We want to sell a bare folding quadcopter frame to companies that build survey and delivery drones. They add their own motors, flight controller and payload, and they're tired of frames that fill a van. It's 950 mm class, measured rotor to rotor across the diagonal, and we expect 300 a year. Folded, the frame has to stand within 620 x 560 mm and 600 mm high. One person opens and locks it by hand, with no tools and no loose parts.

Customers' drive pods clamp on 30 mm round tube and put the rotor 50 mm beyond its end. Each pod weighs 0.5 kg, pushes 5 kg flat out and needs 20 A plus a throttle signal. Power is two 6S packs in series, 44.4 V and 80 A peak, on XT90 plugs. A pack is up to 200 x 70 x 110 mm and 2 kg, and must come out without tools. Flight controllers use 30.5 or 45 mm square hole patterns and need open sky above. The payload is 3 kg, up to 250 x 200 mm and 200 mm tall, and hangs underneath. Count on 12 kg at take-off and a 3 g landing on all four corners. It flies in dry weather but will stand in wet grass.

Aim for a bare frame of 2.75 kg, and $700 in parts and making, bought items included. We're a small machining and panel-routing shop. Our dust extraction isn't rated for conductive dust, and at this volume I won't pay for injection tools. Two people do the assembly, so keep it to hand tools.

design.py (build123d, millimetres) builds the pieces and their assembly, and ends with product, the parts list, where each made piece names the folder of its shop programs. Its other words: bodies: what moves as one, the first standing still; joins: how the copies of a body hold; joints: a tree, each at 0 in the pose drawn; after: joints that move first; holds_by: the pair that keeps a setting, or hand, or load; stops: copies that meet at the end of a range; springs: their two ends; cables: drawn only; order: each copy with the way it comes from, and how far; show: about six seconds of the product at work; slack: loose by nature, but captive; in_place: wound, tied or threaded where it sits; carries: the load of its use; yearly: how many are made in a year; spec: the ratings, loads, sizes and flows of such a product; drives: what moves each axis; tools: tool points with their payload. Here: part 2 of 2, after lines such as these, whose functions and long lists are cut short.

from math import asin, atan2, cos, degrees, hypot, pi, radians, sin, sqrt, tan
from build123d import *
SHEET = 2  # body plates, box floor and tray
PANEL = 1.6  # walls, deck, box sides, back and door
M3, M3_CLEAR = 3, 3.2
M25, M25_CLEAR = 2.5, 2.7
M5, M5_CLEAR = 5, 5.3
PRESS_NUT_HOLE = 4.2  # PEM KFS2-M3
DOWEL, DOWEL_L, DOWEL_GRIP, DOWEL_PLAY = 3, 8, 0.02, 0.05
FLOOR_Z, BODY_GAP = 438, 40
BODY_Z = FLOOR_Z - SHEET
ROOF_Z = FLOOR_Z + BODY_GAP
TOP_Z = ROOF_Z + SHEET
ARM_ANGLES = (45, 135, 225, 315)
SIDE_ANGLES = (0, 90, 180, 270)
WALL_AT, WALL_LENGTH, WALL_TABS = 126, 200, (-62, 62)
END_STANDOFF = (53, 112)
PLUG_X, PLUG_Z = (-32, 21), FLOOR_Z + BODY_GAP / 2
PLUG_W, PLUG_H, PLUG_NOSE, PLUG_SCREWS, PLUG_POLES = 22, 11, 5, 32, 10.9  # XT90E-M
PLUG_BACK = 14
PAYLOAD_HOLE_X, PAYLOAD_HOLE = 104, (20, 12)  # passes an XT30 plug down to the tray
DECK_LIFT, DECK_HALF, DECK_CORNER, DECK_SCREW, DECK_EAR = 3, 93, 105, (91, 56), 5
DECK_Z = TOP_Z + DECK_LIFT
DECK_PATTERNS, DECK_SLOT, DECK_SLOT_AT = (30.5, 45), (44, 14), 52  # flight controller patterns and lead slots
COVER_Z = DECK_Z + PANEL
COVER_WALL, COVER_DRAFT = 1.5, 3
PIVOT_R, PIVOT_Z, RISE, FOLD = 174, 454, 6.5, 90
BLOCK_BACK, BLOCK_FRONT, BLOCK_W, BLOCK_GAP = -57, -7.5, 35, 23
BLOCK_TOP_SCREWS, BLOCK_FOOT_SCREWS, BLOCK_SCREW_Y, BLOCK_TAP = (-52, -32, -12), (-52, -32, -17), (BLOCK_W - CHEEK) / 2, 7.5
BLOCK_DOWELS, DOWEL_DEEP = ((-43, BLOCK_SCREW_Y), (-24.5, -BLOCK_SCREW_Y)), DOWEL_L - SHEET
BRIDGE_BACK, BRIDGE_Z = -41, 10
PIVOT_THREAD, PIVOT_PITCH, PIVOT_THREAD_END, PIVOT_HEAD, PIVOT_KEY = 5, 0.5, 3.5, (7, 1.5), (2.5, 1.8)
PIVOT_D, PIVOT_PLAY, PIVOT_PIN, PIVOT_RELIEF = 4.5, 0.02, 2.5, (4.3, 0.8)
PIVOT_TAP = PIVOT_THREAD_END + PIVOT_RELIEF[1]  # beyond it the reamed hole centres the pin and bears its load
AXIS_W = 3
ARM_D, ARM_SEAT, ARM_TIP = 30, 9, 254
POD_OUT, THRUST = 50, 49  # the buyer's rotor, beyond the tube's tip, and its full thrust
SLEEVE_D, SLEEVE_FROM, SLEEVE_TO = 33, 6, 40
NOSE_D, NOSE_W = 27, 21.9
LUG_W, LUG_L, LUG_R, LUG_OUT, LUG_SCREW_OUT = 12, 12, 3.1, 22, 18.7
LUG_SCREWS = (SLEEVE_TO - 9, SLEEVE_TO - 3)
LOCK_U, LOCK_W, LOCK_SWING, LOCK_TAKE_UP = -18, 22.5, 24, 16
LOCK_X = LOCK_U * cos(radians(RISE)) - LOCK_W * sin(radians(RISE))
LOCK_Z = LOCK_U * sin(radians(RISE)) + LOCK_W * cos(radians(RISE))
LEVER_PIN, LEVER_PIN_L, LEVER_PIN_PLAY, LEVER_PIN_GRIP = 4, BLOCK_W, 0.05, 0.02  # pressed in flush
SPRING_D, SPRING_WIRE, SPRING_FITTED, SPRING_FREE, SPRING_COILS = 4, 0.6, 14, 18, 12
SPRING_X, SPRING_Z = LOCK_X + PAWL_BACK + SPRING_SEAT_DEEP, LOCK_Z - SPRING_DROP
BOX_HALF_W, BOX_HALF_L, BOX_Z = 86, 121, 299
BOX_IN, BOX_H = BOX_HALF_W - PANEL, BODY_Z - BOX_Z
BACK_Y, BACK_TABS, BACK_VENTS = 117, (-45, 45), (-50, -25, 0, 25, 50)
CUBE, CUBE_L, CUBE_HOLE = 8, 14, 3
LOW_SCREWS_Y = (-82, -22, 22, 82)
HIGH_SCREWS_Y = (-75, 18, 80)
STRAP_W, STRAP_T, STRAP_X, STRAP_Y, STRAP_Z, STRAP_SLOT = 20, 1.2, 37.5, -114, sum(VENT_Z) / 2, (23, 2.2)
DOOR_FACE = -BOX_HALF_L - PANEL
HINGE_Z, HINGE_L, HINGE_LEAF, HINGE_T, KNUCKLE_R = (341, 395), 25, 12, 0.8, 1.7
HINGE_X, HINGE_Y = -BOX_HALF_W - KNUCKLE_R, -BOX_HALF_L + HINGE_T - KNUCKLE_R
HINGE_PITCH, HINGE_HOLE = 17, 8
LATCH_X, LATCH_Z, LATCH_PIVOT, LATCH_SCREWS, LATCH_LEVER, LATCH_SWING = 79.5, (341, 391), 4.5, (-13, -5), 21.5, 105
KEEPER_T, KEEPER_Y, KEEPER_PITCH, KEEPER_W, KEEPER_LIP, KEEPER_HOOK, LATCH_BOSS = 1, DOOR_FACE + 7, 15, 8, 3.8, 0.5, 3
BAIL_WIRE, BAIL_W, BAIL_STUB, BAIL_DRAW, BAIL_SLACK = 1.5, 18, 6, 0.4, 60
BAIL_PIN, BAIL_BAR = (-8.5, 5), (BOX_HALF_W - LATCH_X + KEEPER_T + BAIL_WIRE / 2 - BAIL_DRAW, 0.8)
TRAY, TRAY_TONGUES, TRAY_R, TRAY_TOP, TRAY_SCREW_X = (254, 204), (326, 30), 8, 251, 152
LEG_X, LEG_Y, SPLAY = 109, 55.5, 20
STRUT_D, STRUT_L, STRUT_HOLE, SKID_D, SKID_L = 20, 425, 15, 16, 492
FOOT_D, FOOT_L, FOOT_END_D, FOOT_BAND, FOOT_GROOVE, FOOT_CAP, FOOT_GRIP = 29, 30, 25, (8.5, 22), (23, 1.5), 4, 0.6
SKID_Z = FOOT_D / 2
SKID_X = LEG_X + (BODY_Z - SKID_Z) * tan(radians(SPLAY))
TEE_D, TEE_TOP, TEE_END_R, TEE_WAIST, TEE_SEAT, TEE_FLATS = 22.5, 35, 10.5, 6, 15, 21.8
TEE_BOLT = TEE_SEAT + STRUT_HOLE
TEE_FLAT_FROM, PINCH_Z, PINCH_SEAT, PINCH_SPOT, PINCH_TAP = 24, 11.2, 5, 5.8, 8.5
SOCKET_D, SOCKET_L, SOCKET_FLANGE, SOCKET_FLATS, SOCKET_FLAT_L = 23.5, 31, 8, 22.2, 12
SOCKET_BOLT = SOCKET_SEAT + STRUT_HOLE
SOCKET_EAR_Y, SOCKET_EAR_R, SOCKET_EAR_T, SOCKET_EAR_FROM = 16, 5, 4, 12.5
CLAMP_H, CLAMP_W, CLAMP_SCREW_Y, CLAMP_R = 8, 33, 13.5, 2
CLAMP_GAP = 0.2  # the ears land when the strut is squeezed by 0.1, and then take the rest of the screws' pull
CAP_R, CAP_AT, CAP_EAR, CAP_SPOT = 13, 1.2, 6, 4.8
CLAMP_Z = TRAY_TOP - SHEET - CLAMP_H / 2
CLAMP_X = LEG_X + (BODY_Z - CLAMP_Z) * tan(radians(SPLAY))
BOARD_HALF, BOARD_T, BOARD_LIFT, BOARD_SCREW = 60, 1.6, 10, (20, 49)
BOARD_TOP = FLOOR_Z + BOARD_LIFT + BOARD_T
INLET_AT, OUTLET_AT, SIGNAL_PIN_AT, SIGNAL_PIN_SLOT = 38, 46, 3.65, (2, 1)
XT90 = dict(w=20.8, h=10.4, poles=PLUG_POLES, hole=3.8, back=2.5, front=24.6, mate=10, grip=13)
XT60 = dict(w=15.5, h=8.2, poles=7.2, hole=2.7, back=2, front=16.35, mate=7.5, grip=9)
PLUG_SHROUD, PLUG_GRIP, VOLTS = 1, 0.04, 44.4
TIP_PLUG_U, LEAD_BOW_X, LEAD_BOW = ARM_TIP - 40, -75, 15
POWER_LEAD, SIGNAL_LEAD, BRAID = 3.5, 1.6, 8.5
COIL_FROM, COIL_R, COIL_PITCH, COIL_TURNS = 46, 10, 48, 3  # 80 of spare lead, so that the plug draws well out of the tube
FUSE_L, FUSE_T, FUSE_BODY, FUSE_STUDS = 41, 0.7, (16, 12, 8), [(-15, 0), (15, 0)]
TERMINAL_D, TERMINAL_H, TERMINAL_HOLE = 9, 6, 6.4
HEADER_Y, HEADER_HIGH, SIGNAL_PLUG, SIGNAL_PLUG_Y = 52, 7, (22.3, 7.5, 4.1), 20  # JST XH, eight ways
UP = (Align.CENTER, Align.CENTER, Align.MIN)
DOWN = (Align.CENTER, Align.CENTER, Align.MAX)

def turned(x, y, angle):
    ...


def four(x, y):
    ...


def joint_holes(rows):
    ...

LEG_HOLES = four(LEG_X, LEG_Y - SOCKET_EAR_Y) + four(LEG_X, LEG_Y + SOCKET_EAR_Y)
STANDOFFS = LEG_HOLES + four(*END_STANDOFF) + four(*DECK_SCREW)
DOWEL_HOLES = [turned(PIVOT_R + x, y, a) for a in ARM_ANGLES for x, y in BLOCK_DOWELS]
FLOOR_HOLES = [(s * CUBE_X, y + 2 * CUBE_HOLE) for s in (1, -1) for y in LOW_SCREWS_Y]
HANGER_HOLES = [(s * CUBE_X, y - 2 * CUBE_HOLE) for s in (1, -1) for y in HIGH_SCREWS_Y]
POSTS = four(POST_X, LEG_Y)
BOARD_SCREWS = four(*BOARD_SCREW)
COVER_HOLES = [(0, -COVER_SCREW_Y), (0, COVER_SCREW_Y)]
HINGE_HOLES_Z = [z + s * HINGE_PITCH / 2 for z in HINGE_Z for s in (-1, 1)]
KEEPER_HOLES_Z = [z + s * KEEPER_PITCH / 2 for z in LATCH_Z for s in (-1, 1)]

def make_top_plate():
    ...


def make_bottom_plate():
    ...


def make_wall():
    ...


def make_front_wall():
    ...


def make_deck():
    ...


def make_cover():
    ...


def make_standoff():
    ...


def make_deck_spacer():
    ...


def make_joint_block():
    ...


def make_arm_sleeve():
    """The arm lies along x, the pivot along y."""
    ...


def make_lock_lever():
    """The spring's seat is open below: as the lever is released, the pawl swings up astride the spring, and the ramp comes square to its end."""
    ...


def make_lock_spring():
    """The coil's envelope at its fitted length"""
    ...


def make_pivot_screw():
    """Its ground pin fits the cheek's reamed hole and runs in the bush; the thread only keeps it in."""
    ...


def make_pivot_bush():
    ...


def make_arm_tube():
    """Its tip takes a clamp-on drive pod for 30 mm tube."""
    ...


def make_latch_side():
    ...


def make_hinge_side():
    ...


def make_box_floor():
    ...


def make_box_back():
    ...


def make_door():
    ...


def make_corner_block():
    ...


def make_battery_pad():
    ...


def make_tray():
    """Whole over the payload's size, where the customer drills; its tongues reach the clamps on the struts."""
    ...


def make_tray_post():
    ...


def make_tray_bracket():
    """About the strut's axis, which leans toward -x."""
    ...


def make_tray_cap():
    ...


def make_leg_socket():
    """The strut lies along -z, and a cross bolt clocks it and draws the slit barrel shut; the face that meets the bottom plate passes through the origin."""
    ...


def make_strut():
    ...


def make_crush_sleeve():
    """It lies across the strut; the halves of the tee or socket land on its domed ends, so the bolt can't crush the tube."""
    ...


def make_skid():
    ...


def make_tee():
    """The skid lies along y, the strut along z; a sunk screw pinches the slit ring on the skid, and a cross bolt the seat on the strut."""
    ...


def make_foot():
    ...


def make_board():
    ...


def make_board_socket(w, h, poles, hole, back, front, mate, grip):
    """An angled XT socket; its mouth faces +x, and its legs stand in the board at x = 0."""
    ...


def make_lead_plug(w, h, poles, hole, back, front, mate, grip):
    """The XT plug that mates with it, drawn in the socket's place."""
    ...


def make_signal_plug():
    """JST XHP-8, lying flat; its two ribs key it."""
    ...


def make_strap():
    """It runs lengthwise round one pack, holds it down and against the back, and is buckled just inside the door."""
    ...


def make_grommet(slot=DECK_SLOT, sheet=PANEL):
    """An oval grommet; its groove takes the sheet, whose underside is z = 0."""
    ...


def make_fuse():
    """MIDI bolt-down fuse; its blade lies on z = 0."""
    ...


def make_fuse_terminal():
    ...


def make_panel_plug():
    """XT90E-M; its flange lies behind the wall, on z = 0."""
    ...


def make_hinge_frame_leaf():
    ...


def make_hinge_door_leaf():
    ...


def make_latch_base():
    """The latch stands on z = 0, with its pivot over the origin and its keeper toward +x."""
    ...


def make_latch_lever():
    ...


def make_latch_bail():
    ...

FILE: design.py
def make_latch_keeper():
    """A corner keeper, drawn in the latch's place: its plate lies on the box side, and its hook reaches round the bail.
    Its tongue bears on the door's edge, so the bail's pull closes there and passes by the hinges and the side's free edge."""
    x, lip = BOX_HALF_W - LATCH_X, BAIL_BAR[1] + BAIL_WIRE / 2
    with BuildPart() as p:
        with BuildSketch(Plane.YZ.offset(x)):
            with Locations((0, DOOR_FACE - KEEPER_Y)):
                SlotOverall(KEEPER_PITCH + 6, 6)
                Rectangle(KEEPER_W, KEEPER_Y - DOOR_FACE + lip, align=(Align.CENTER, Align.MIN))
                with GridLocations(KEEPER_PITCH, 0, 2, 1):
                    Circle(M25_CLEAR / 2, mode=Mode.SUBTRACT)
        extrude(amount=KEEPER_T)
        with BuildSketch(Plane.XZ) as hook:
            with Locations((x, lip)):
                Rectangle(KEEPER_LIP, KEEPER_T, align=Align.MIN)
            with Locations((x + KEEPER_LIP, lip)):
                Rectangle(KEEPER_T, KEEPER_HOOK, align=Align.MAX)
            fillet(hook.vertices().group_by(Axis.Y)[-1], 0.9 * KEEPER_T)
        extrude(amount=KEEPER_W / 2, both=True)
    return p.part


def make_screw(d, length, button=False):
    """ISO 4762 cap screw, or ISO 7380 button head."""
    head, high, key = ({M25: (4.7, 1.4, 1.5), M3: (5.7, 1.65, 2), M5: (9.5, 2.75, 3)} if button else {M25: (4.5, 2.5, 2), M3: (5.5, 3, 2.5)})[d]
    with BuildPart() as p:
        Cylinder(head / 2, high, align=UP)
        rim = p.edges().sort_by(Axis.Z)[-1]
        fillet(rim, 0.85 * high) if button else chamfer(rim, 0.25)
        Cylinder(d / 2, length, align=DOWN)
        chamfer(p.edges().sort_by(Axis.Z)[0], 0.3)
        with BuildSketch(Plane.XY.offset(high)):
            RegularPolygon(key / 2, 6, major_radius=False)
        extrude(amount=-0.55 * high, mode=Mode.SUBTRACT)
    return p.part


def make_nut(d, flats, high):
    with BuildPart() as p:
        with BuildSketch():
            RegularPolygon(flats / 2, 6, major_radius=False)
            Circle(d / 2, mode=Mode.SUBTRACT)
        extrude(amount=high)
    return p.part


def make_lock_nut():
    """ISO 10511 M2.5."""
    with BuildPart() as p:
        add(make_nut(M25, 5, 2))
        Cylinder(2.35, 2.75, align=UP)
        Hole(M25 / 2)
    return p.part


def make_press_nut():
    """PEM KFS2-M3 broaching nut for laminates. Its knurl is 4.7 across and cuts its own splines; drawn at their roots"""
    with BuildPart() as p:
        Cylinder(2.8, 1.5, align=UP)
        Cylinder(PRESS_NUT_HOLE / 2 + 0.04, 1.5, align=DOWN)
        Hole(M3 / 2)
    return p.part


def make_pin(d, length):
    with BuildPart() as p:
        Cylinder(d / 2, length, align=UP)
        chamfer(p.edges().filter_by(GeomType.CIRCLE), d / 10)
    return p.part


# ---- Where the pieces stand
FLIP, TO_X, TO_MINUS_X, TO_Y, TO_MINUS_Y = Rot(180, 0, 0), Rot(0, 90, 0), Rot(0, -90, 0), Rot(-90, 0, 0), Rot(90, 0, 0)
JOINTS = [Rot(0, 0, a) * Pos(PIVOT_R, 0, PIVOT_Z) for a in ARM_ANGLES]
ARMS = [j * Rot(0, -RISE, 0) for j in JOINTS]
LOCKS = [j * Pos(LOCK_X, 0, LOCK_Z) for j in JOINTS]
LEG_SIDES = [Rot(0, 0, a) * Pos(0, y, 0) for a in (0, 180) for y in (-LEG_Y, LEG_Y)]
SOCKETS = [s * Pos(LEG_X, 0, BODY_Z) * Rot(0, -SPLAY, 0) * Rot(0, 0, 180) for s in LEG_SIDES]
TEES = [s * Pos(SKID_X, 0, SKID_Z) * Rot(0, -SPLAY, 0) for s in LEG_SIDES]
CLAMPS = [s * Pos(CLAMP_X, 0, CLAMP_Z) for s in LEG_SIDES]
WALLS = [Rot(0, 0, a) * Pos(0, -WALL_AT + PANEL / 2, PLUG_Z) * TO_MINUS_Y for a in SIDE_ANGLES]
PLUGS = [WALLS[0] * Pos(x, 0, 0) * Rot(0, 0, a) for x, a in zip(PLUG_X, (0, 180))]
LATCHES = [Pos(LATCH_X, DOOR_FACE, z) * TO_MINUS_Y for z in LATCH_Z]
HINGES = [Pos(HINGE_X, HINGE_Y, z) for z in HINGE_Z]
INLET = Pos(0, -INLET_AT, BOARD_TOP) * Rot(0, 0, -90)
OUTLETS = [Rot(0, 0, a) * Pos(OUTLET_AT, 0, BOARD_TOP) for a in ARM_ANGLES]
TIP_PLUG = Pos(TIP_PLUG_U + XT60["front"] + XT60["grip"], 0, AXIS_W - 12 + XT60["h"]) * Rot(0, 180, 0)  # turned over, so that plus stays at -y


def on_level(spots, z, turn=Rot()):
    return [Pos(x, y, z) * turn for x, y in spots]


def on_sides(ys, z):
    return [Pos(s * BOX_HALF_W, y, z) * turn for s, turn in ((1, TO_X), (-1, TO_MINUS_X)) for y in ys]


def both_cheeks(places, y):
    return [p * turn * Pos(0, 0, y) for p in places for turn in (TO_Y, TO_MINUS_Y)]


AT = {
    "Pivot screw": both_cheeks(JOINTS, BLOCK_W / 2),
    "Pivot bush": both_cheeks(ARMS, NOSE_W / 2),
    "Lever pin": [k * TO_Y * Pos(0, 0, -LEVER_PIN_L / 2) for k in LOCKS],
    "Lock spring": [j * Pos(SPRING_X - SPRING_FITTED, 0, SPRING_Z) * TO_X for j in JOINTS],
    "Arm tube": [a * Pos(ARM_SEAT, 0, AXIS_W) * TO_X for a in ARMS],
    "Arm screw": [a * Pos(u, LUG_W / 2, AXIS_W - LUG_SCREW_OUT) * TO_Y for a in ARMS for u in LUG_SCREWS],
    "Top screw": on_level(joint_holes(BLOCK_TOP_SCREWS) + LEG_HOLES + four(*END_STANDOFF), TOP_Z),
    "Bottom screw": on_level(joint_holes(BLOCK_FOOT_SCREWS) + STANDOFFS[len(LEG_HOLES):], BODY_Z, FLIP),
    "Block dowel": on_level(DOWEL_HOLES, FLOOR_Z + DOWEL_DEEP, FLIP),
    "Socket screw": on_level(LEG_HOLES, BODY_Z - SOCKET_EAR_T, FLIP),
    "Strut screw": [s * Pos(-SOCKET_FLATS / 2, 0, -SOCKET_BOLT) * TO_MINUS_X for s in SOCKETS],
    "Strut nut": [s * Pos(SOCKET_FLATS / 2, 0, -SOCKET_BOLT) * TO_X for s in SOCKETS],
    "Plug screw": [p * Pos(s * PLUG_SCREWS / 2, 0, PANEL) for p in PLUGS for s in (-1, 1)],
    "Press nut": on_level(COVER_HOLES, DECK_Z, FLIP),
    "Deck screw": on_level(four(*DECK_SCREW), COVER_Z),
    "Cover screw": on_level(COVER_HOLES, COVER_Z + COVER_WALL),
    "Board screw": on_level(BOARD_SCREWS, BODY_Z, FLIP) + on_level(BOARD_SCREWS, BOARD_TOP),
    "Fuse screw": on_level(FUSE_STUDS, BOARD_TOP + TERMINAL_H + FUSE_T),
    "Corner block": [Pos(x, y - CUBE_HOLE, BOX_Z + SHEET + CUBE / 2) for x, y in FLOOR_HOLES] + [Pos(x, y + CUBE_HOLE, BODY_Z - CUBE / 2) * FLIP for x, y in HANGER_HOLES],
    "Floor screw": on_level(FLOOR_HOLES, BOX_Z, FLIP),
    "Side screw": on_sides(LOW_SCREWS_Y, BOX_Z + SHEET + CUBE / 2) + on_sides(HIGH_SCREWS_Y, BODY_Z - CUBE / 2),
    "Hanger screw": on_level(HANGER_HOLES, FLOOR_Z),
    "Post screw": on_level(POSTS, BOX_Z + SHEET) + on_level(POSTS, TRAY_TOP - SHEET, FLIP),
    "Side nut": [Pos(BOX_IN, KEEPER_Y, z) * TO_MINUS_X for z in KEEPER_HOLES_Z] + [Pos(-BOX_IN, HINGE_Y + HINGE_HOLE, z) * TO_X for z in HINGE_HOLES_Z],
    "Keeper screw": [Pos(BOX_HALF_W + KEEPER_T, KEEPER_Y, z) * TO_X for z in KEEPER_HOLES_Z],
    "Hinge screw": [Pos(-BOX_HALF_W - HINGE_T, HINGE_Y + HINGE_HOLE, z) * TO_MINUS_X for z in HINGE_HOLES_Z],
    "Door screw": [Pos(HINGE_X + HINGE_HOLE, DOOR_FACE, z) * TO_MINUS_Y for z in HINGE_HOLES_Z],
    "Door nut": [Pos(HINGE_X + HINGE_HOLE, -BOX_HALF_L + HINGE_T, z) * TO_Y * Rot(0, 0, 30) for z in HINGE_HOLES_Z],
    "Latch screw": [k * Pos(x, 0, -PANEL) * FLIP for k in LATCHES for x in LATCH_SCREWS],
    "Tray screw": [s * Pos(TRAY_SCREW_X, 0, TRAY_TOP) for s in LEG_SIDES],
    "Clamp screw": [c * Pos(CLAMP_GAP / 2 + CAP_EAR, s * CLAMP_SCREW_Y, 0) * TO_X for c in CLAMPS for s in (-1, 1)],
    "Strut": [t * Pos(0, 0, TEE_SEAT) for t in TEES],
    "Crush sleeve": [t * Pos(0, 0, TEE_SEAT + z) * TO_X for t in TEES for z in (STRUT_HOLE, STRUT_L - STRUT_HOLE)],
    "Skid screw": [t * Pos(-PINCH_SEAT, 0, PINCH_Z) * TO_MINUS_X for t in TEES],
    "Tee bolt": [t * Pos(TEE_FLATS / 2, 0, TEE_BOLT) * TO_X for t in TEES],
    "Tee nut": [t * Pos(-TEE_FLATS / 2, 0, TEE_BOLT) * TO_MINUS_X for t in TEES],
    "Skid": [Pos(s * SKID_X, -SKID_L / 2, SKID_Z) * TO_Y for s in (1, -1)],
    "Foot": [Pos(s * SKID_X, 0, SKID_Z) * turn * Pos(0, 0, -SKID_L / 2 - FOOT_CAP) for s in (1, -1) for turn in (TO_Y, TO_MINUS_Y)],
}

if __name__ == "__main__":
    def copies(piece, places):
        return [place * piece for place in places]

    m3x8, m3x12, m3x25, m3_nut = make_screw(M3, 8), make_screw(M3, 12), make_screw(M3, 25), make_nut(M3, 5.5, 2.4)
    m25x6, lock_nut = make_screw(M25, 6, True), make_lock_nut()
    side = Plane.YZ.location
    assembly = Compound(children=[
        Pos(0, 0, BODY_Z) * make_bottom_plate(),  # Bottom plate-1
        Pos(0, 0, ROOF_Z) * make_top_plate(),  # Top plate-1
        WALLS[0] * make_front_wall(),  # Front wall-1
        *copies(make_wall(), WALLS[1:]),  # Wall
        *copies(make_standoff(), on_level(STANDOFFS, FLOOR_Z)),  # Standoff
        *copies(make_deck_spacer(), on_level(four(*DECK_SCREW), TOP_Z)),  # Deck spacer
        Pos(0, 0, DECK_Z) * make_deck(),  # Deck-1
        Pos(0, 0, COVER_Z) * make_cover(),  # Cover-1
        *copies(make_joint_block(), JOINTS),  # Joint block
        *copies(make_arm_sleeve(), ARMS),  # Arm sleeve
        *copies(make_pivot_screw(), AT["Pivot screw"]),  # Pivot screw
        *copies(make_pivot_bush(), AT["Pivot bush"]),  # Pivot bush
        *copies(make_lock_lever(), LOCKS),  # Lock lever
        *copies(make_pin(LEVER_PIN, LEVER_PIN_L), AT["Lever pin"]),  # Lever pin
        *copies(make_pin(DOWEL, DOWEL_L), AT["Block dowel"]),  # Block dowel
        *copies(make_lock_spring(), AT["Lock spring"]),  # Lock spring
        *copies(make_arm_tube(), AT["Arm tube"]),  # Arm tube
        Pos(BOX_IN, 0, 0) * side * make_latch_side(),  # Latch side-1
        Pos(-BOX_HALF_W, 0, 0) * side * make_hinge_side(),  # Hinge side-1
        Pos(0, 0, BOX_Z) * make_box_floor(),  # Box floor-1
        Pos(0, BACK_Y + PANEL / 2, (BOX_Z + SHEET + BODY_Z) / 2) * TO_MINUS_Y * make_box_back(),  # Box back-1
        *copies(make_corner_block(), AT["Corner block"]),  # Corner block
        Pos(0, 0, BOX_Z + SHEET) * make_battery_pad(),  # Battery pad-1
        Pos(0, -BOX_HALF_L, 0) * TO_MINUS_Y * make_door(),  # Door-1
        *copies(make_hinge_frame_leaf(), [h * Rot(0, 0, 90) * FLIP for h in HINGES]),  # Hinge frame leaf
        *copies(make_hinge_door_leaf(), HINGES),  # Hinge door leaf
        *copies(make_latch_base(), LATCHES),  # Latch base
        *copies(make_latch_lever(), LATCHES),  # Latch lever
        *copies(make_latch_bail(), LATCHES),  # Latch bail
        *copies(make_latch_keeper(), LATCHES),  # Latch keeper
        Pos(0, 0, TRAY_TOP - SHEET) * make_tray(),  # Tray-1
        *copies(make_tray_post(), on_level(POSTS, TRAY_TOP)),  # Tray post
        *copies(make_tray_bracket(), CLAMPS),  # Tray bracket
        *copies(make_tray_cap(), CLAMPS),  # Tray cap
        *copies(make_leg_socket(), SOCKETS),  # Leg socket
        *copies(make_strut(), AT["Strut"]),  # Strut
        *copies(make_crush_sleeve(), AT["Crush sleeve"]),  # Crush sleeve
        *copies(make_tee(), TEES),  # Tee
        *copies(make_skid(), AT["Skid"]),  # Skid
        *copies(make_foot(), AT["Foot"]),  # Foot
        Pos(0, 0, BOARD_TOP - BOARD_T) * make_board(),  # Power board-1
        *copies(make_nut(M3, 5.5, BOARD_LIFT), on_level(BOARD_SCREWS, FLOOR_Z)),  # Board spacer
        INLET * make_board_socket(**XT90),  # Inlet socket-1
        INLET * make_lead_plug(**XT90),  # Inlet plug-1
        *copies(make_board_socket(**XT60), OUTLETS),  # Outlet socket
        *copies(make_lead_plug(**XT60), OUTLETS),  # Outlet plug
        *copies(make_lead_plug(**XT60), [a * TIP_PLUG for a in ARMS]),  # Drive plug
        *copies(make_panel_plug(), PLUGS),  # Panel plug
        *copies(make_fuse_terminal(), on_level(FUSE_STUDS, BOARD_TOP)),  # Fuse terminal
        Pos(0, 0, BOARD_TOP + TERMINAL_H) * make_fuse(),  # Main fuse-1
        *copies(make_screw(M5, 6, True), AT["Fuse screw"]),  # Fuse screw
        *copies(make_grommet(), [Rot(0, 0, a) * Pos(0, DECK_SLOT_AT, DECK_Z) for a in SIDE_ANGLES]),  # Grommet
        Pos(PAYLOAD_HOLE_X, 0, BODY_Z) * Rot(0, 0, 90) * make_grommet(PAYLOAD_HOLE, SHEET),  # Payload grommet-1
        *copies(make_strap(), on_level([(-STRAP_X, 0), (STRAP_X, 0)], BOX_Z)),  # Battery strap
        Pos(0, SIGNAL_PLUG_Y, COVER_Z) * make_signal_plug(),  # Signal plug-1
        *copies(m3x8, AT["Top screw"]),  # Top screw
        *copies(m3x8, AT["Bottom screw"]),  # Bottom screw
        *copies(m3x12, AT["Arm screw"]),  # Arm screw
        *copies(m3x12, AT["Socket screw"]),  # Socket screw
        *copies(m3x25, AT["Strut screw"]),  # Strut screw
        *copies(m3_nut, AT["Strut nut"]),  # Strut nut
        *copies(m3x12, AT["Skid screw"]),  # Skid screw
        *copies(make_screw(M25, 12), AT["Clamp screw"]),  # Clamp screw
        *copies(m3x8, AT["Tray screw"]),  # Tray screw
        *copies(m3x8, AT["Post screw"]),  # Post screw
        *copies(m3x8, AT["Hanger screw"]),  # Hanger screw
        *copies(m3x8, AT["Floor screw"]),  # Floor screw
        *copies(make_screw(M3, 8, True), AT["Side screw"]),  # Side screw
        *copies(m3x12, AT["Deck screw"]),  # Deck screw
        *copies(make_screw(M3, 5), AT["Cover screw"]),  # Cover screw
        *copies(make_screw(M3, 6, True), AT["Board screw"]),  # Board screw
        *copies(m3x25, AT["Tee bolt"]),  # Tee bolt
        *copies(m3_nut, AT["Tee nut"]),  # Tee nut
        *copies(make_press_nut(), AT["Press nut"]),  # Press nut
        *copies(lock_nut, AT["Side nut"]),  # Side nut
        *copies(m25x6, AT["Plug screw"]),  # Plug screw
        *copies(make_screw(M25, 8), AT["Keeper screw"]),  # Keeper screw
        *copies(m25x6, AT["Hinge screw"]),  # Hinge screw
        *copies(m25x6, AT["Door screw"]),  # Door screw
        *copies(lock_nut, AT["Door nut"]),  # Door nut
        *copies(make_screw(M25, 5, True), AT["Latch screw"]),  # Latch screw
    ])


# ---- The product
LAMINATE, ALLOY, STRONG_ALLOY = "FR4", "aluminium 6061-T6", "aluminium 7075-T6"
CARBON, BLACK = "#22262a plastic", "black anodised"
FOUR, TWO = (1, 2, 3, 4), (1, 2)


def made(name, material, finish, **more):
    return {name: dict(folder=name.lower().replace(" ", "_"), material=material, finish=finish, **more)}


def bought(what, *names, finish="stainless steel", **more):
    return {name: dict(bought=what, finish=finish, **more) for name in names}


def tapped(d, pitch, start, end, male=False):
    return {"male": male, "d": d, "pitch": pitch, "from": list(start), "to": list(end)}


def point(place, *xyz):
    return [round(v, 3) for v in (place * Pos(*xyz)).position]


def way(place, *xyz):
    return [round(v, 5) for v in (place * Pos(*xyz)).position - place.position]


def names(name, numbers):
    return [f"{name}-{k}" for k in numbers]


def pair(k):
    return 2 * k - 1, 2 * k


def put(copies, direction=(0, 0, 1), travel=30):
    return {"put": copies if isinstance(copies, list) else [copies], "from": list(direction), "travel": travel}


def drive_in(name, numbers=None, travel=15):
    """Steps that put copies in along their own axes, those of one direction together."""
    ways = {}
    for k in numbers or range(1, len(AT[name]) + 1):
        ways.setdefault(tuple(way(AT[name][k - 1], 0, 0, 1)), []).append(f"{name}-{k}")
    return [put(some, direction, travel) for direction, some in ways.items()]


def arm_steps(k):
    """The joint is built aside, set on its dowels and screwed down at once; its tube comes later."""
    joint, arm = JOINTS[k - 1], ARMS[k - 1]
    nose = [{"put": [f"Arm sleeve-{k}"]}, *drive_in("Pivot bush", pair(k), 5)]
    return [{"group": f"nose {k}", "steps": nose},
            {"group": f"joint {k}", "steps": [
                {"put": [f"Joint block-{k}"]}, *drive_in("Block dowel", pair(k), 8),
                put(f"Lock spring-{k}", way(joint, 1, 0, 0), 45), put(f"Lock lever-{k}", way(joint, 1, 0, 0), 40),
                put(f"Lever pin-{k}", way(joint, 0, 1, 0), 38), put(f"@nose {k}", way(arm, 1, 0, 0), 30), *drive_in("Pivot screw", pair(k))]},
            put(f"@joint {k}", travel=50), *drive_in("Bottom screw", range(6 * k - 5, 6 * k + 1))]


def one_by_one(name, numbers, screw, screws, direction=(0, 0, 1)):
    """Steps that fix each copy with its screw before the next is taken up."""
    return [step for k, n in zip(numbers, screws) for step in (put(f"{name}-{k}", direction), *drive_in(screw, [n]))]


def leg_steps(k):
    """The cross bolts clock socket and tee on the strut, so that the two tees of a side stand in line."""
    leg = [{"put": [f"Strut-{k}"]}, *drive_in("Crush sleeve", pair(k), 22),
           put(f"Leg socket-{k}", way(SOCKETS[k - 1], 0, 0, 1)), *drive_in("Strut screw", [k], 28), *drive_in("Strut nut", [k]),
           put(f"Tee-{k}", way(TEES[k - 1], 0, 0, -1)), *drive_in("Tee bolt", [k], 28), *drive_in("Tee nut", [k])]
    top = SOCKETS[k - 1].position
    ears = [n for n, (x, y) in enumerate(LEG_HOLES, 1) if x * top.X > 0 and y * top.Y > 0]
    return [{"group": f"leg {k}", "steps": leg}, put(f"@leg {k}", (0, 0, -1), 40), *one_by_one("Standoff", ears, "Socket screw", ears)]


def latch(k):
    return [f"Latch {part}-{k}" for part in ("base", "lever", "bail")]


def lead(d, colour, *through):
    return {"d": d, "finish": f"{colour} rubber", "through": [list(t) for t in through]}


def through_joint(k, y, z):
    """The leads' way over the bow that is their slack for folding, under the bridge and through the nose."""
    joint, arm = JOINTS[k - 1], ARMS[k - 1]
    out, along = way(joint, 1, 0, 0), way(arm, 1, 0, 0)
    return [("frame", point(joint, LEAD_BOW_X, y, AXIS_W + LEAD_BOW + z), out), ("frame", point(joint, BRIDGE_BACK, y, AXIS_W + z), out),
            (f"arm {k}", point(arm, 0, y, AXIS_W + z), along), (f"arm {k}", point(arm, SLEEVE_TO - LUG_L, y, AXIS_W + z), along)]


def arm_lead(k, d, colour, angle):
    """One lead from a pole of an outlet plug to the same pole of the drive plug; `angle` is its place round the bundle, 180 for plus."""
    arm, outlet, (y, z), quarters = ARMS[k - 1], OUTLETS[k - 1], turned(1, 0, angle), 4 * COIL_TURNS
    cup = (XT60["front"] + XT60["grip"], y * XT60["poles"] / 2, XT60["h"] / 2 + 2 * z)
    coil = []
    for n in range(quarters + 1):
        r, u = COIL_R * min(0.4 + 0.3 * min(n, quarters - n), 1), COIL_FROM + n * COIL_PITCH / 4
        (a, b), heading = turned(r, 0, angle + 90 * n), Vector(COIL_PITCH / (2 * pi), *turned(0, r, angle + 90 * n)).normalized()
        coil.append((f"arm {k}", point(arm, u, a, AXIS_W + b), way(arm, *heading)))
    return lead(d, colour, ("frame", point(outlet, *cup), way(outlet, 1, 0, 0)), *through_joint(k, y * POWER_LEAD / 2, 2 * z), *coil,
                (f"arm {k}", point(arm * TIP_PLUG, *cup), way(arm, 1, 0, 0)))


def latch_pose(lever):
    """Both latches with their levers at that angle; once the bails are slack, their bars ride out under the keepers' hooks."""
    (x, z), (bar_x, bar_z) = BAIL_PIN, BAIL_BAR
    pin_z, length = LATCH_PIVOT + turned(x, z - LATCH_PIVOT, -lever)[1], hypot(bar_x - x, bar_z - z)
    bail = round(degrees(asin((pin_z - bar_z + KEEPER_HOOK * (lever >= BAIL_SLACK)) / length) - asin((z - bar_z) / length)) - lever, 1)
    return {name: angle for k in TWO for name, angle in ((f"latch {k}", lever), (f"bail {k}", bail))}


def pole(k, side):
    """The solder cup of a panel plug: side -1 is plus, 1 is minus."""
    return point(PLUGS[k], side * PLUG_POLES / 2, 0, -PLUG_BACK)

def inlet_pole(side):
    return point(INLET, XT90["front"] + XT90["grip"], side * PLUG_POLES / 2, XT90["h"] / 2)


AFT, AHEAD = [0, 1, 0], [0, -1, 0]
STRUT_AHEAD = (LEG_X + BOX_H * tan(radians(SPLAY)) + HINGE_X, -LEG_Y - HINGE_Y)
DOOR_SWING = round(180 + degrees(atan2(STRUT_AHEAD[1], STRUT_AHEAD[0]) - asin((STRUT_D / 2 + 0.3 + HINGE_Y - DOOR_FACE) / hypot(*STRUT_AHEAD))), 1)
LATCH = "stainless spring-bail toggle latch 36 mm with corner keeper"
LATCH_STEPS = (0, BAIL_SLACK / 2, BAIL_SLACK, (BAIL_SLACK + LATCH_SWING) / 2, LATCH_SWING)
LAMINATES = ("Top plate", "Bottom plate", "Front wall", "Wall", "Deck", "Latch side", "Hinge side", "Box floor", "Box back", "Door", "Tray")
TUBES = {"Arm tube": ALLOY, "Strut": STRONG_ALLOY, "Skid": STRONG_ALLOY}
FITTINGS = ("Arm sleeve", "Standoff", "Deck spacer", "Corner block", "Tray post", "Tray bracket", "Tray cap", "Leg socket", "Tee")

product = {
    "name": "950 mm umbrella-folding quadcopter frame",
    "yearly": 300,
    "pieces": {
        **{n: v for name in LAMINATES for n, v in made(name, LAMINATE, CARBON).items()},
        **{n: v for name, alloy in TUBES.items() for n, v in made(name, alloy, "#22262a anodised").items()},
        **made("Crush sleeve", ALLOY, "aluminium"),
        **{n: v for name in FITTINGS for n, v in made(name, ALLOY, BLACK).items()},
        **made("Joint block", ALLOY, BLACK, threads=[tapped(PIVOT_THREAD, PIVOT_PITCH, (0, s * BLOCK_W / 2, 0), (0, s * (BLOCK_W / 2 - PIVOT_TAP), 0)) for s in (-1, 1)]),
        **made("Pivot screw", "stainless steel 420", "stainless steel", threads=[
            tapped(PIVOT_THREAD, PIVOT_PITCH, (0, 0, -PIVOT_RELIEF[1]), (0, 0, -PIVOT_THREAD_END), True)]),
        **made("Pivot bush", "phosphor bronze", "bronze"),
        **made("Lock lever", STRONG_ALLOY, "red anodised"),
        **made("Lock spring", "stainless steel 304", "stainless steel"),
        **made("Cover", "ABS", "#26272b plastic"),
        **made("Foot", "rubber EPDM", "black rubber"),
        **made("Battery pad", "foam", "black foam"),
        **made("Power board", "FR4", "black plastic"),
        **bought("ISO4762 M3x8", "Top screw", "Bottom screw", "Tray screw", "Post screw", "Hanger screw", "Floor screw"),
        **bought("ISO4762 M3x12", "Arm screw", "Socket screw", "Skid screw", "Deck screw"),
        **bought("ISO4762 M3x25", "Tee bolt", "Strut screw"),
        **bought("ISO4762 M2.5x12", "Clamp screw"),
        **bought("ISO4762 M3x5", "Cover screw"),
        **bought("ISO4762 M2.5x8", "Keeper screw"),
        **bought("ISO7380 M3x8", "Side screw"),
        **bought("ISO7380 M3x6", "Board screw"),
        **bought("ISO7380 M2.5x6", "Plug screw", "Door screw", "Hinge screw"),
        **bought("ISO7380 M2.5x5", "Latch screw"),
        **bought("ISO4032 M3", "Tee nut", "Strut nut"),
        **bought("ISO10511 M2.5", "Door nut", "Side nut"),
        **bought(f"ISO2338 {DOWEL}x{DOWEL_L}", "Block dowel", finish="stainless steel"),
        **bought("PEM KFS2-M3 knurled broaching nut for laminate", "Press nut", material="stainless steel 304", grams=0.3,
                 threads=[tapped(M3, 0.5, (0, 0, 1.5), (0, 0, -1.5))]),
        **bought(f"hardened dowel pin ISO 8734 C1 {LEVER_PIN} x {LEVER_PIN_L}", "Lever pin", finish="stainless steel", material="stainless steel 420", grams=3.4),
        **bought("aluminium hexagon spacer M3x10", "Board spacer", finish=BLACK, material=ALLOY, grams=0.55, threads=[tapped(M3, 0.5, (0, 0, 0), (0, 0, BOARD_LIFT))]),
        **bought("stainless butt hinge 25 x 24", "Hinge frame leaf", "Hinge door leaf", finish="stainless steel", material="stainless steel 304", grams=2.5),
        **bought(LATCH, "Latch base", finish="chrome", material="stainless steel 304", grams=3, threads=[tapped(M25, 0.45, (x, 0, 0), (x, 0, LATCH_BOSS)) for x in LATCH_SCREWS]),
        **bought(LATCH, "Latch lever", "Latch keeper", finish="chrome", material="stainless steel 304", grams=2),
        **bought(LATCH, "Latch bail", finish="chrome", material="stainless spring steel 301", grams=0.9, flexible=True),
        **bought("XT90E-M panel plug 500 V 90 A", "Panel plug", finish="#ffae10 plastic", material="PA6", grams=12,
                 threads=[tapped(M25, 0.45, (s * PLUG_SCREWS / 2, 0, 0), (s * PLUG_SCREWS / 2, 0, -4)) for s in (-1, 1)]),
        **bought("MIDI bolt-down fuse 58 V 125 A", "Main fuse", finish="blue plastic", material="PA6", grams=4.5),
        **bought("solder-in brass terminal M5 150 A", "Fuse terminal", finish="brass", material="brass C360", grams=2.5,
                 threads=[tapped(M5, 0.8, (0, 0, TERMINAL_H), (0, 0, -BOARD_T))]),
        **bought("ISO7380 M5x6", "Fuse screw"),
        **bought("oval rubber grommet for a 44 x 14 slot in 1.6 mm sheet", "Grommet", finish="black rubber", material="rubber EPDM", grams=1.8),
        **bought("oval rubber grommet for a 20 x 12 slot in 2 mm sheet", "Payload grommet", finish="black rubber", material="rubber EPDM", grams=0.9),
        **bought("hook-and-loop battery strap 20 x 700", "Battery strap", finish="black fabric", material="fabric", grams=9),
        **bought("JST XHP-8 plug 250 V 3 A", "Signal plug", finish="white plastic", material="PA6", grams=0.5),
        **bought("XT90PW-M board socket 500 V 90 A", "Inlet socket", finish="#ffae10 plastic", material="PA6", grams=9),
        **bought("XT90H-F plug 500 V 90 A", "Inlet plug", finish="#ffae10 plastic", material="PA6", grams=8),
        **bought("XT60IPW board socket with signal pin 500 V 60 A", "Outlet socket", finish="#ffae10 plastic", material="PA6", grams=4),
        **bought("XT60I plug with signal pin 500 V 60 A", "Outlet plug", "Drive plug", finish="black plastic", material="PA6", grams=4),
    },
    "bodies": {
        "frame": ["Bottom plate-1"],
        **{f"arm {k}": [f"Arm sleeve-{k}", f"Arm tube-{k}", f"Drive plug-{k}", *names("Pivot bush", pair(k)), *names("Arm screw", pair(k))] for k in FOUR},
        **{f"lock lever {k}": [f"Lock lever-{k}"] for k in FOUR},
        "door": ["Door-1", *names("Hinge door leaf", TWO), *names("Latch base", TWO), *names("Door screw", FOUR), *names("Door nut", FOUR), *names("Latch screw", FOUR)],
        **{f"latch lever {k}": [f"Latch lever-{k}"] for k in TWO},
        **{f"latch bail {k}": [f"Latch bail-{k}"] for k in TWO},
    },
    "joins": [
        *[[f"Lever pin-{k}", f"Joint block-{k}", "press"] for k in FOUR],
        *[[f"Block dowel-{n}", f"Joint block-{k}", "press"] for k in FOUR for n in pair(k)],
        *[[f"Pivot bush-{n}", f"Arm sleeve-{k}", "press"] for k in FOUR for n in pair(k)],
        *[[f"Arm tube-{k}", f"Arm sleeve-{k}", "clamp"] for k in FOUR],
        *[[f"Strut-{k}", f"{holder}-{k}", "clamp"] for k in FOUR for holder in ("Leg socket", "Tee", "Tray cap")],
        *[[f"Skid-{k}", f"Tee-{n}", "clamp"] for k in TWO for n in pair(k)],
        *[[f"Foot-{n}", f"Skid-{k}", "press"] for k in TWO for n in pair(k)],
        *[[f"Press nut-{k}", "Deck-1", "press"] for k in TWO],
        ["Battery pad-1", "Box floor-1", "glue"],
        *[[f"Battery strap-{k}", "Box floor-1", "tie"] for k in TWO],  # closed on itself by hook and loop
        *[[f"Grommet-{k}", "Deck-1", "snap"] for k in FOUR], ["Payload grommet-1", "Bottom plate-1", "snap"],
        *[[f"Fuse terminal-{k}", "Power board-1", "solder"] for k in TWO],
        ["Inlet socket-1", "Power board-1", "solder"], ["Inlet plug-1", "Inlet socket-1", "press"],
        *[[f"Outlet socket-{k}", "Power board-1", "solder"] for k in FOUR],
        *[[f"Outlet plug-{k}", f"Outlet socket-{k}", "press"] for k in FOUR],  # XT plugs hold by their sprung contacts, and pull out by hand
    ],
    "joints": [
        *[{"name": f"lock {k}", "type": "hinge", "on": "frame", "moves": f"lock lever {k}", "at": point(LOCKS[k - 1], 0, 0, 0),
           "axis": way(LOCKS[k - 1], 0, 1, 0), "range": [-LOCK_TAKE_UP, LOCK_SWING],
           "after": {f"fold {k}": FOLD}} for k in FOUR],  # on a raised arm the wedge bears near 0, and follows wear beyond it
        *[{"name": f"fold {k}", "type": "hinge", "on": "frame", "moves": f"arm {k}", "at": point(JOINTS[k - 1], 0, 0, 0), "axis": way(JOINTS[k - 1], 0, 1, 0),
           "range": [0, FOLD], "after": {f"lock {k}": LOCK_SWING}, "holds_by": [f"Lock lever-{k}", f"Arm sleeve-{k}"]} for k in FOUR],
        {"name": "door", "type": "hinge", "on": "frame", "moves": "door", "at": [HINGE_X, HINGE_Y, HINGE_Z[0]], "axis": [0, 0, -1], "range": [0, DOOR_SWING],
         "after": latch_pose(LATCH_SWING), "holds_by": ["Latch bail-1", "Latch keeper-1"]},
        *[{"name": f"latch {k}", "type": "hinge", "on": "door", "moves": f"latch lever {k}", "at": point(LATCHES[k - 1], 0, 0, LATCH_PIVOT), "axis": [0, 0, 1],
           "range": [0, LATCH_SWING], "after": {"door": 0, f"bail {k}": latch_pose(LATCH_SWING)[f"bail {k}"]},
           "holds_by": [f"Latch lever-{k}", f"Latch base-{k}"]} for k in TWO],  # past centre, the bail's pull holds the lever on the base's lug
        *[{"name": f"bail {k}", "type": "hinge", "on": f"latch lever {k}", "moves": f"latch bail {k}", "at": point(LATCHES[k - 1], BAIL_PIN[0], 0, BAIL_PIN[1]),
           "axis": [0, 0, 1], "slack": True} for k in TWO],
    ],
    "drives": [],  # every axis is worked by hand; the frame is sold without motors
    "stops": [
        *[{"joint": f"fold {k}", "at": at, "between": [f"Arm sleeve-{k}", f"Joint block-{k}"]} for k in FOUR for at in (0, FOLD)],
        *[{"joint": f"lock {k}", "at": at, "between": [f"Lock lever-{k}", f"Joint block-{k}"]} for k in FOUR for at in (-LOCK_TAKE_UP, LOCK_SWING)],
        *[{"joint": f"latch {k}", "at": 0, "between": [f"Latch lever-{k}", f"Latch base-{k}"]} for k in TWO],
        {"joint": "door", "at": 0, "between": ["Door-1", "Latch side-1"]},
        {"joint": "door", "at": DOOR_SWING, "between": ["Door-1", "Strut-4"]},
    ],
    "springs": [{"copy": f"Lock spring-{k}", "from": ["frame", point(JOINTS[k - 1], SPRING_X - SPRING_FITTED, 0, SPRING_Z)],
                 "to": [f"lock lever {k}", point(JOINTS[k - 1], SPRING_X, 0, SPRING_Z)]} for k in FOUR],
    # Supply: two 6S packs of the buyer's, one on each panel plug and linked in series, give one rail of 44.4 V and 80 A at the peak (10 AWG)
    # to the board's inlet and its 125 A main fuse. The packs' leads end in XT90-S plugs, whose resistors precharge the capacitors without a spark.
    # Outlets 1 to 4: 44.4 V, 20 A each behind a 30 A blade fuse (14 AWG), and a throttle signal from the board's header, through each joint
    # in a braided sleeve to a plug for the buyer's drive pod. Main and blade fuses are changed through the hatch under the deck.
    # Avionics: 5 V, 2 A from the board's step-down converter (1 A fuse). An eight-way lead takes it, two grounds, the four throttle signals
    # and the rail's voltage tap up to the deck, for the buyer's flight controller, receiver and GPS.
    # Payload: 44.4 V, 3 A behind a 5 A fuse, at an XT30 socket on the board; the buyer's lead goes down through the bottom plate's grommet.
    "cables": [
        lead(5.5, "red", ("frame", pole(0, -1), AFT), ("frame", inlet_pole(-1), AFT)),
        lead(5.5, "black", ("frame", pole(1, 1), AFT), ("frame", inlet_pole(1), AFT)),
        lead(5.5, "red", ("frame", pole(0, 1), AFT), ("frame", [0, -90, PLUG_Z + 10], [1, 0, 0]), ("frame", pole(1, -1), AHEAD)),
        lead(3.5, "grey", ("frame", [0, HEADER_Y, BOARD_TOP + HEADER_HIGH], [0, 0, 1]), ("frame", [0, DECK_SLOT_AT, DECK_Z], [0, 0, 1]),
             ("frame", [0, DECK_SLOT_AT - 10, COVER_Z + 7], AHEAD), ("frame", [0, SIGNAL_PLUG_Y + SIGNAL_PLUG[1] / 2, COVER_Z + SIGNAL_PLUG[2] / 2], AHEAD)),
        *[arm_lead(k, *wire) for k in FOUR for wire in ((POWER_LEAD, "red", 180), (POWER_LEAD, "black", 0), (SIGNAL_LEAD, "white", 90))],
        *[{**lead(BRAID, "black", *through_joint(k, 0, 0)), "finish": "black fabric"} for k in FOUR],  # the braided sleeves
    ],
    "order": [
        {"put": ["Bottom plate-1"]}, put("Payload grommet-1", travel=10),
        *one_by_one("Board spacer", FOUR, "Board screw", FOUR),
        *[step for k in FOUR for step in arm_steps(k)],
        *one_by_one("Standoff", range(9, 17), "Bottom screw", range(25, 33)),
        *[step for k in FOUR for step in leg_steps(k)],
        {"group": "latch side", "steps": [{"put": ["Latch side-1"]}, *one_by_one("Corner block", range(9, 12), "Side screw", range(9, 12), (-1, 0, 0))]},
        {"group": "hinge side", "steps": [{"put": ["Hinge side-1"]}, *one_by_one("Corner block", range(12, 15), "Side screw", range(12, 15), (1, 0, 0))]},
        {"group": "door", "steps": [
            {"put": ["Door-1"]},
            *[put([f"Hinge door leaf-{k}", f"Hinge frame leaf-{k}"], (-1, 0, 0), 20) for k in TWO], *drive_in("Door screw"), *drive_in("Door nut"),
            *[put([*latch(k), f"Latch keeper-{k}"], AHEAD) for k in TWO], *drive_in("Latch screw")]},
        {"group": "box", "steps": [
            {"put": ["Box floor-1"]}, *one_by_one("Corner block", range(1, 9), "Floor screw", range(1, 9)),
            *one_by_one("Tray post", FOUR, "Post screw", FOUR, (0, 0, -1)), put("Battery pad-1"),
            put("@latch side", (1, 0, 0)), *drive_in("Side screw", FOUR), put("@hinge side", (-1, 0, 0)), *drive_in("Side screw", range(5, 9)),
            put("Box back-1", travel=140), {"put": names("Battery strap", TWO), "in_place": "threaded"},
            put("@door", AHEAD), *drive_in("Hinge screw"), *drive_in("Keeper screw"), *drive_in("Side nut", travel=6)]},
        put("@box", (0, 0, -1)), *drive_in("Hanger screw"),
        {"group": "board", "steps": [
            {"put": ["Power board-1"]}, put(["Inlet socket-1", *names("Outlet socket", FOUR), *names("Fuse terminal", TWO)]),
            put("Main fuse-1"), *drive_in("Fuse screw")]},
        put("@board", travel=40), *drive_in("Board screw", range(5, 9)),
        {"group": "front wall", "steps": [{"put": ["Front wall-1"]}, put(names("Panel plug", TWO), AFT), *drive_in("Plug screw")]},
        put(["@front wall"], travel=50), put(names("Wall", (1, 2, 3)), travel=50),
        put("Inlet plug-1", AHEAD, 15), *[put(f"Outlet plug-{k}", way(OUTLETS[k - 1], 1, 0, 0), 12) for k in FOUR],
        *[step for k in FOUR for step in (put(f"Arm tube-{k}", way(ARMS[k - 1], 1, 0, 0), 35), *drive_in("Arm screw", pair(k)))],
        *[put(f"Drive plug-{k}", way(ARMS[k - 1], 1, 0, 0), 45) for k in FOUR],
        put("Top plate-1"), *drive_in("Top screw"), put(names("Deck spacer", FOUR)),
        {"group": "deck", "steps": [{"put": ["Deck-1"]}, *drive_in("Press nut", TWO, 5), put(names("Grommet", FOUR), travel=10)]},
        put("@deck"), *drive_in("Deck screw"), put("Signal plug-1"), put("Cover-1"), *drive_in("Cover screw"),
        {"group": "tray", "steps": [{"put": ["Tray-1"]}, *one_by_one("Tray bracket", FOUR, "Tray screw", FOUR, (0, 0, -1))]},
        put("@tray", (0, 0, -1), 250), *drive_in("Post screw", range(5, 9)),
        *[step for k in FOUR for step in (put(f"Tray cap-{k}", way(CLAMPS[k - 1], 1, 0, 0)), *drive_in("Clamp screw", pair(k)))],
        put(names("Skid", TWO), AHEAD, 330), *drive_in("Skid screw", travel=20),
        *[put(f"Foot-{k}", way(AT["Foot"][k - 1], 0, 0, -1)) for k in FOUR],
    ],
    "show": [
        {"move": {f"lock {k}": LOCK_SWING for k in FOUR}, "seconds": 0.4},
        {"move": {f"fold {k}": FOLD for k in FOUR}, "seconds": 1.4},
        {"move": {f"fold {k}": 0 for k in FOUR}, "seconds": 1.4},
        {"move": {f"lock {k}": 0 for k in FOUR}, "seconds": 0.3},
        *[{"move": {"door": 0, **latch_pose(lever)}, "seconds": 0.13, "steady": True} for lever in LATCH_STEPS[1:]],
        {"move": {"door": 115}, "seconds": 1},
        {"move": {"door": 0}, "seconds": 0.9},
        *[{"move": {"door": 0, **latch_pose(lever)}, "seconds": 0.1, "steady": True} for lever in LATCH_STEPS[-2::-1]],
    ],
    "tools": [{"on": "Tray-1", "at": [0, 0, TRAY_TOP - SHEET], "payload_kg": 3}],
    "carries": [{"on": ["Tray-1"], "newtons": 30}, {"on": ["Battery pad-1"], "newtons": 40}],
    "spec": {
        "grams": 2750,
        "size": [624, 624, 515],
        "volts": VOLTS,
        "loads": [{"on": "Arm tube-1", "newtons": round(THRUST * (ARM_TIP + POD_OUT) / ARM_TIP), "way": [0, 0, 1],
                   "at": point(ARMS[0], ARM_TIP, 0, AXIS_W)}],  # the moment of full thrust at the rotor, on one of the four like arms
    },
}
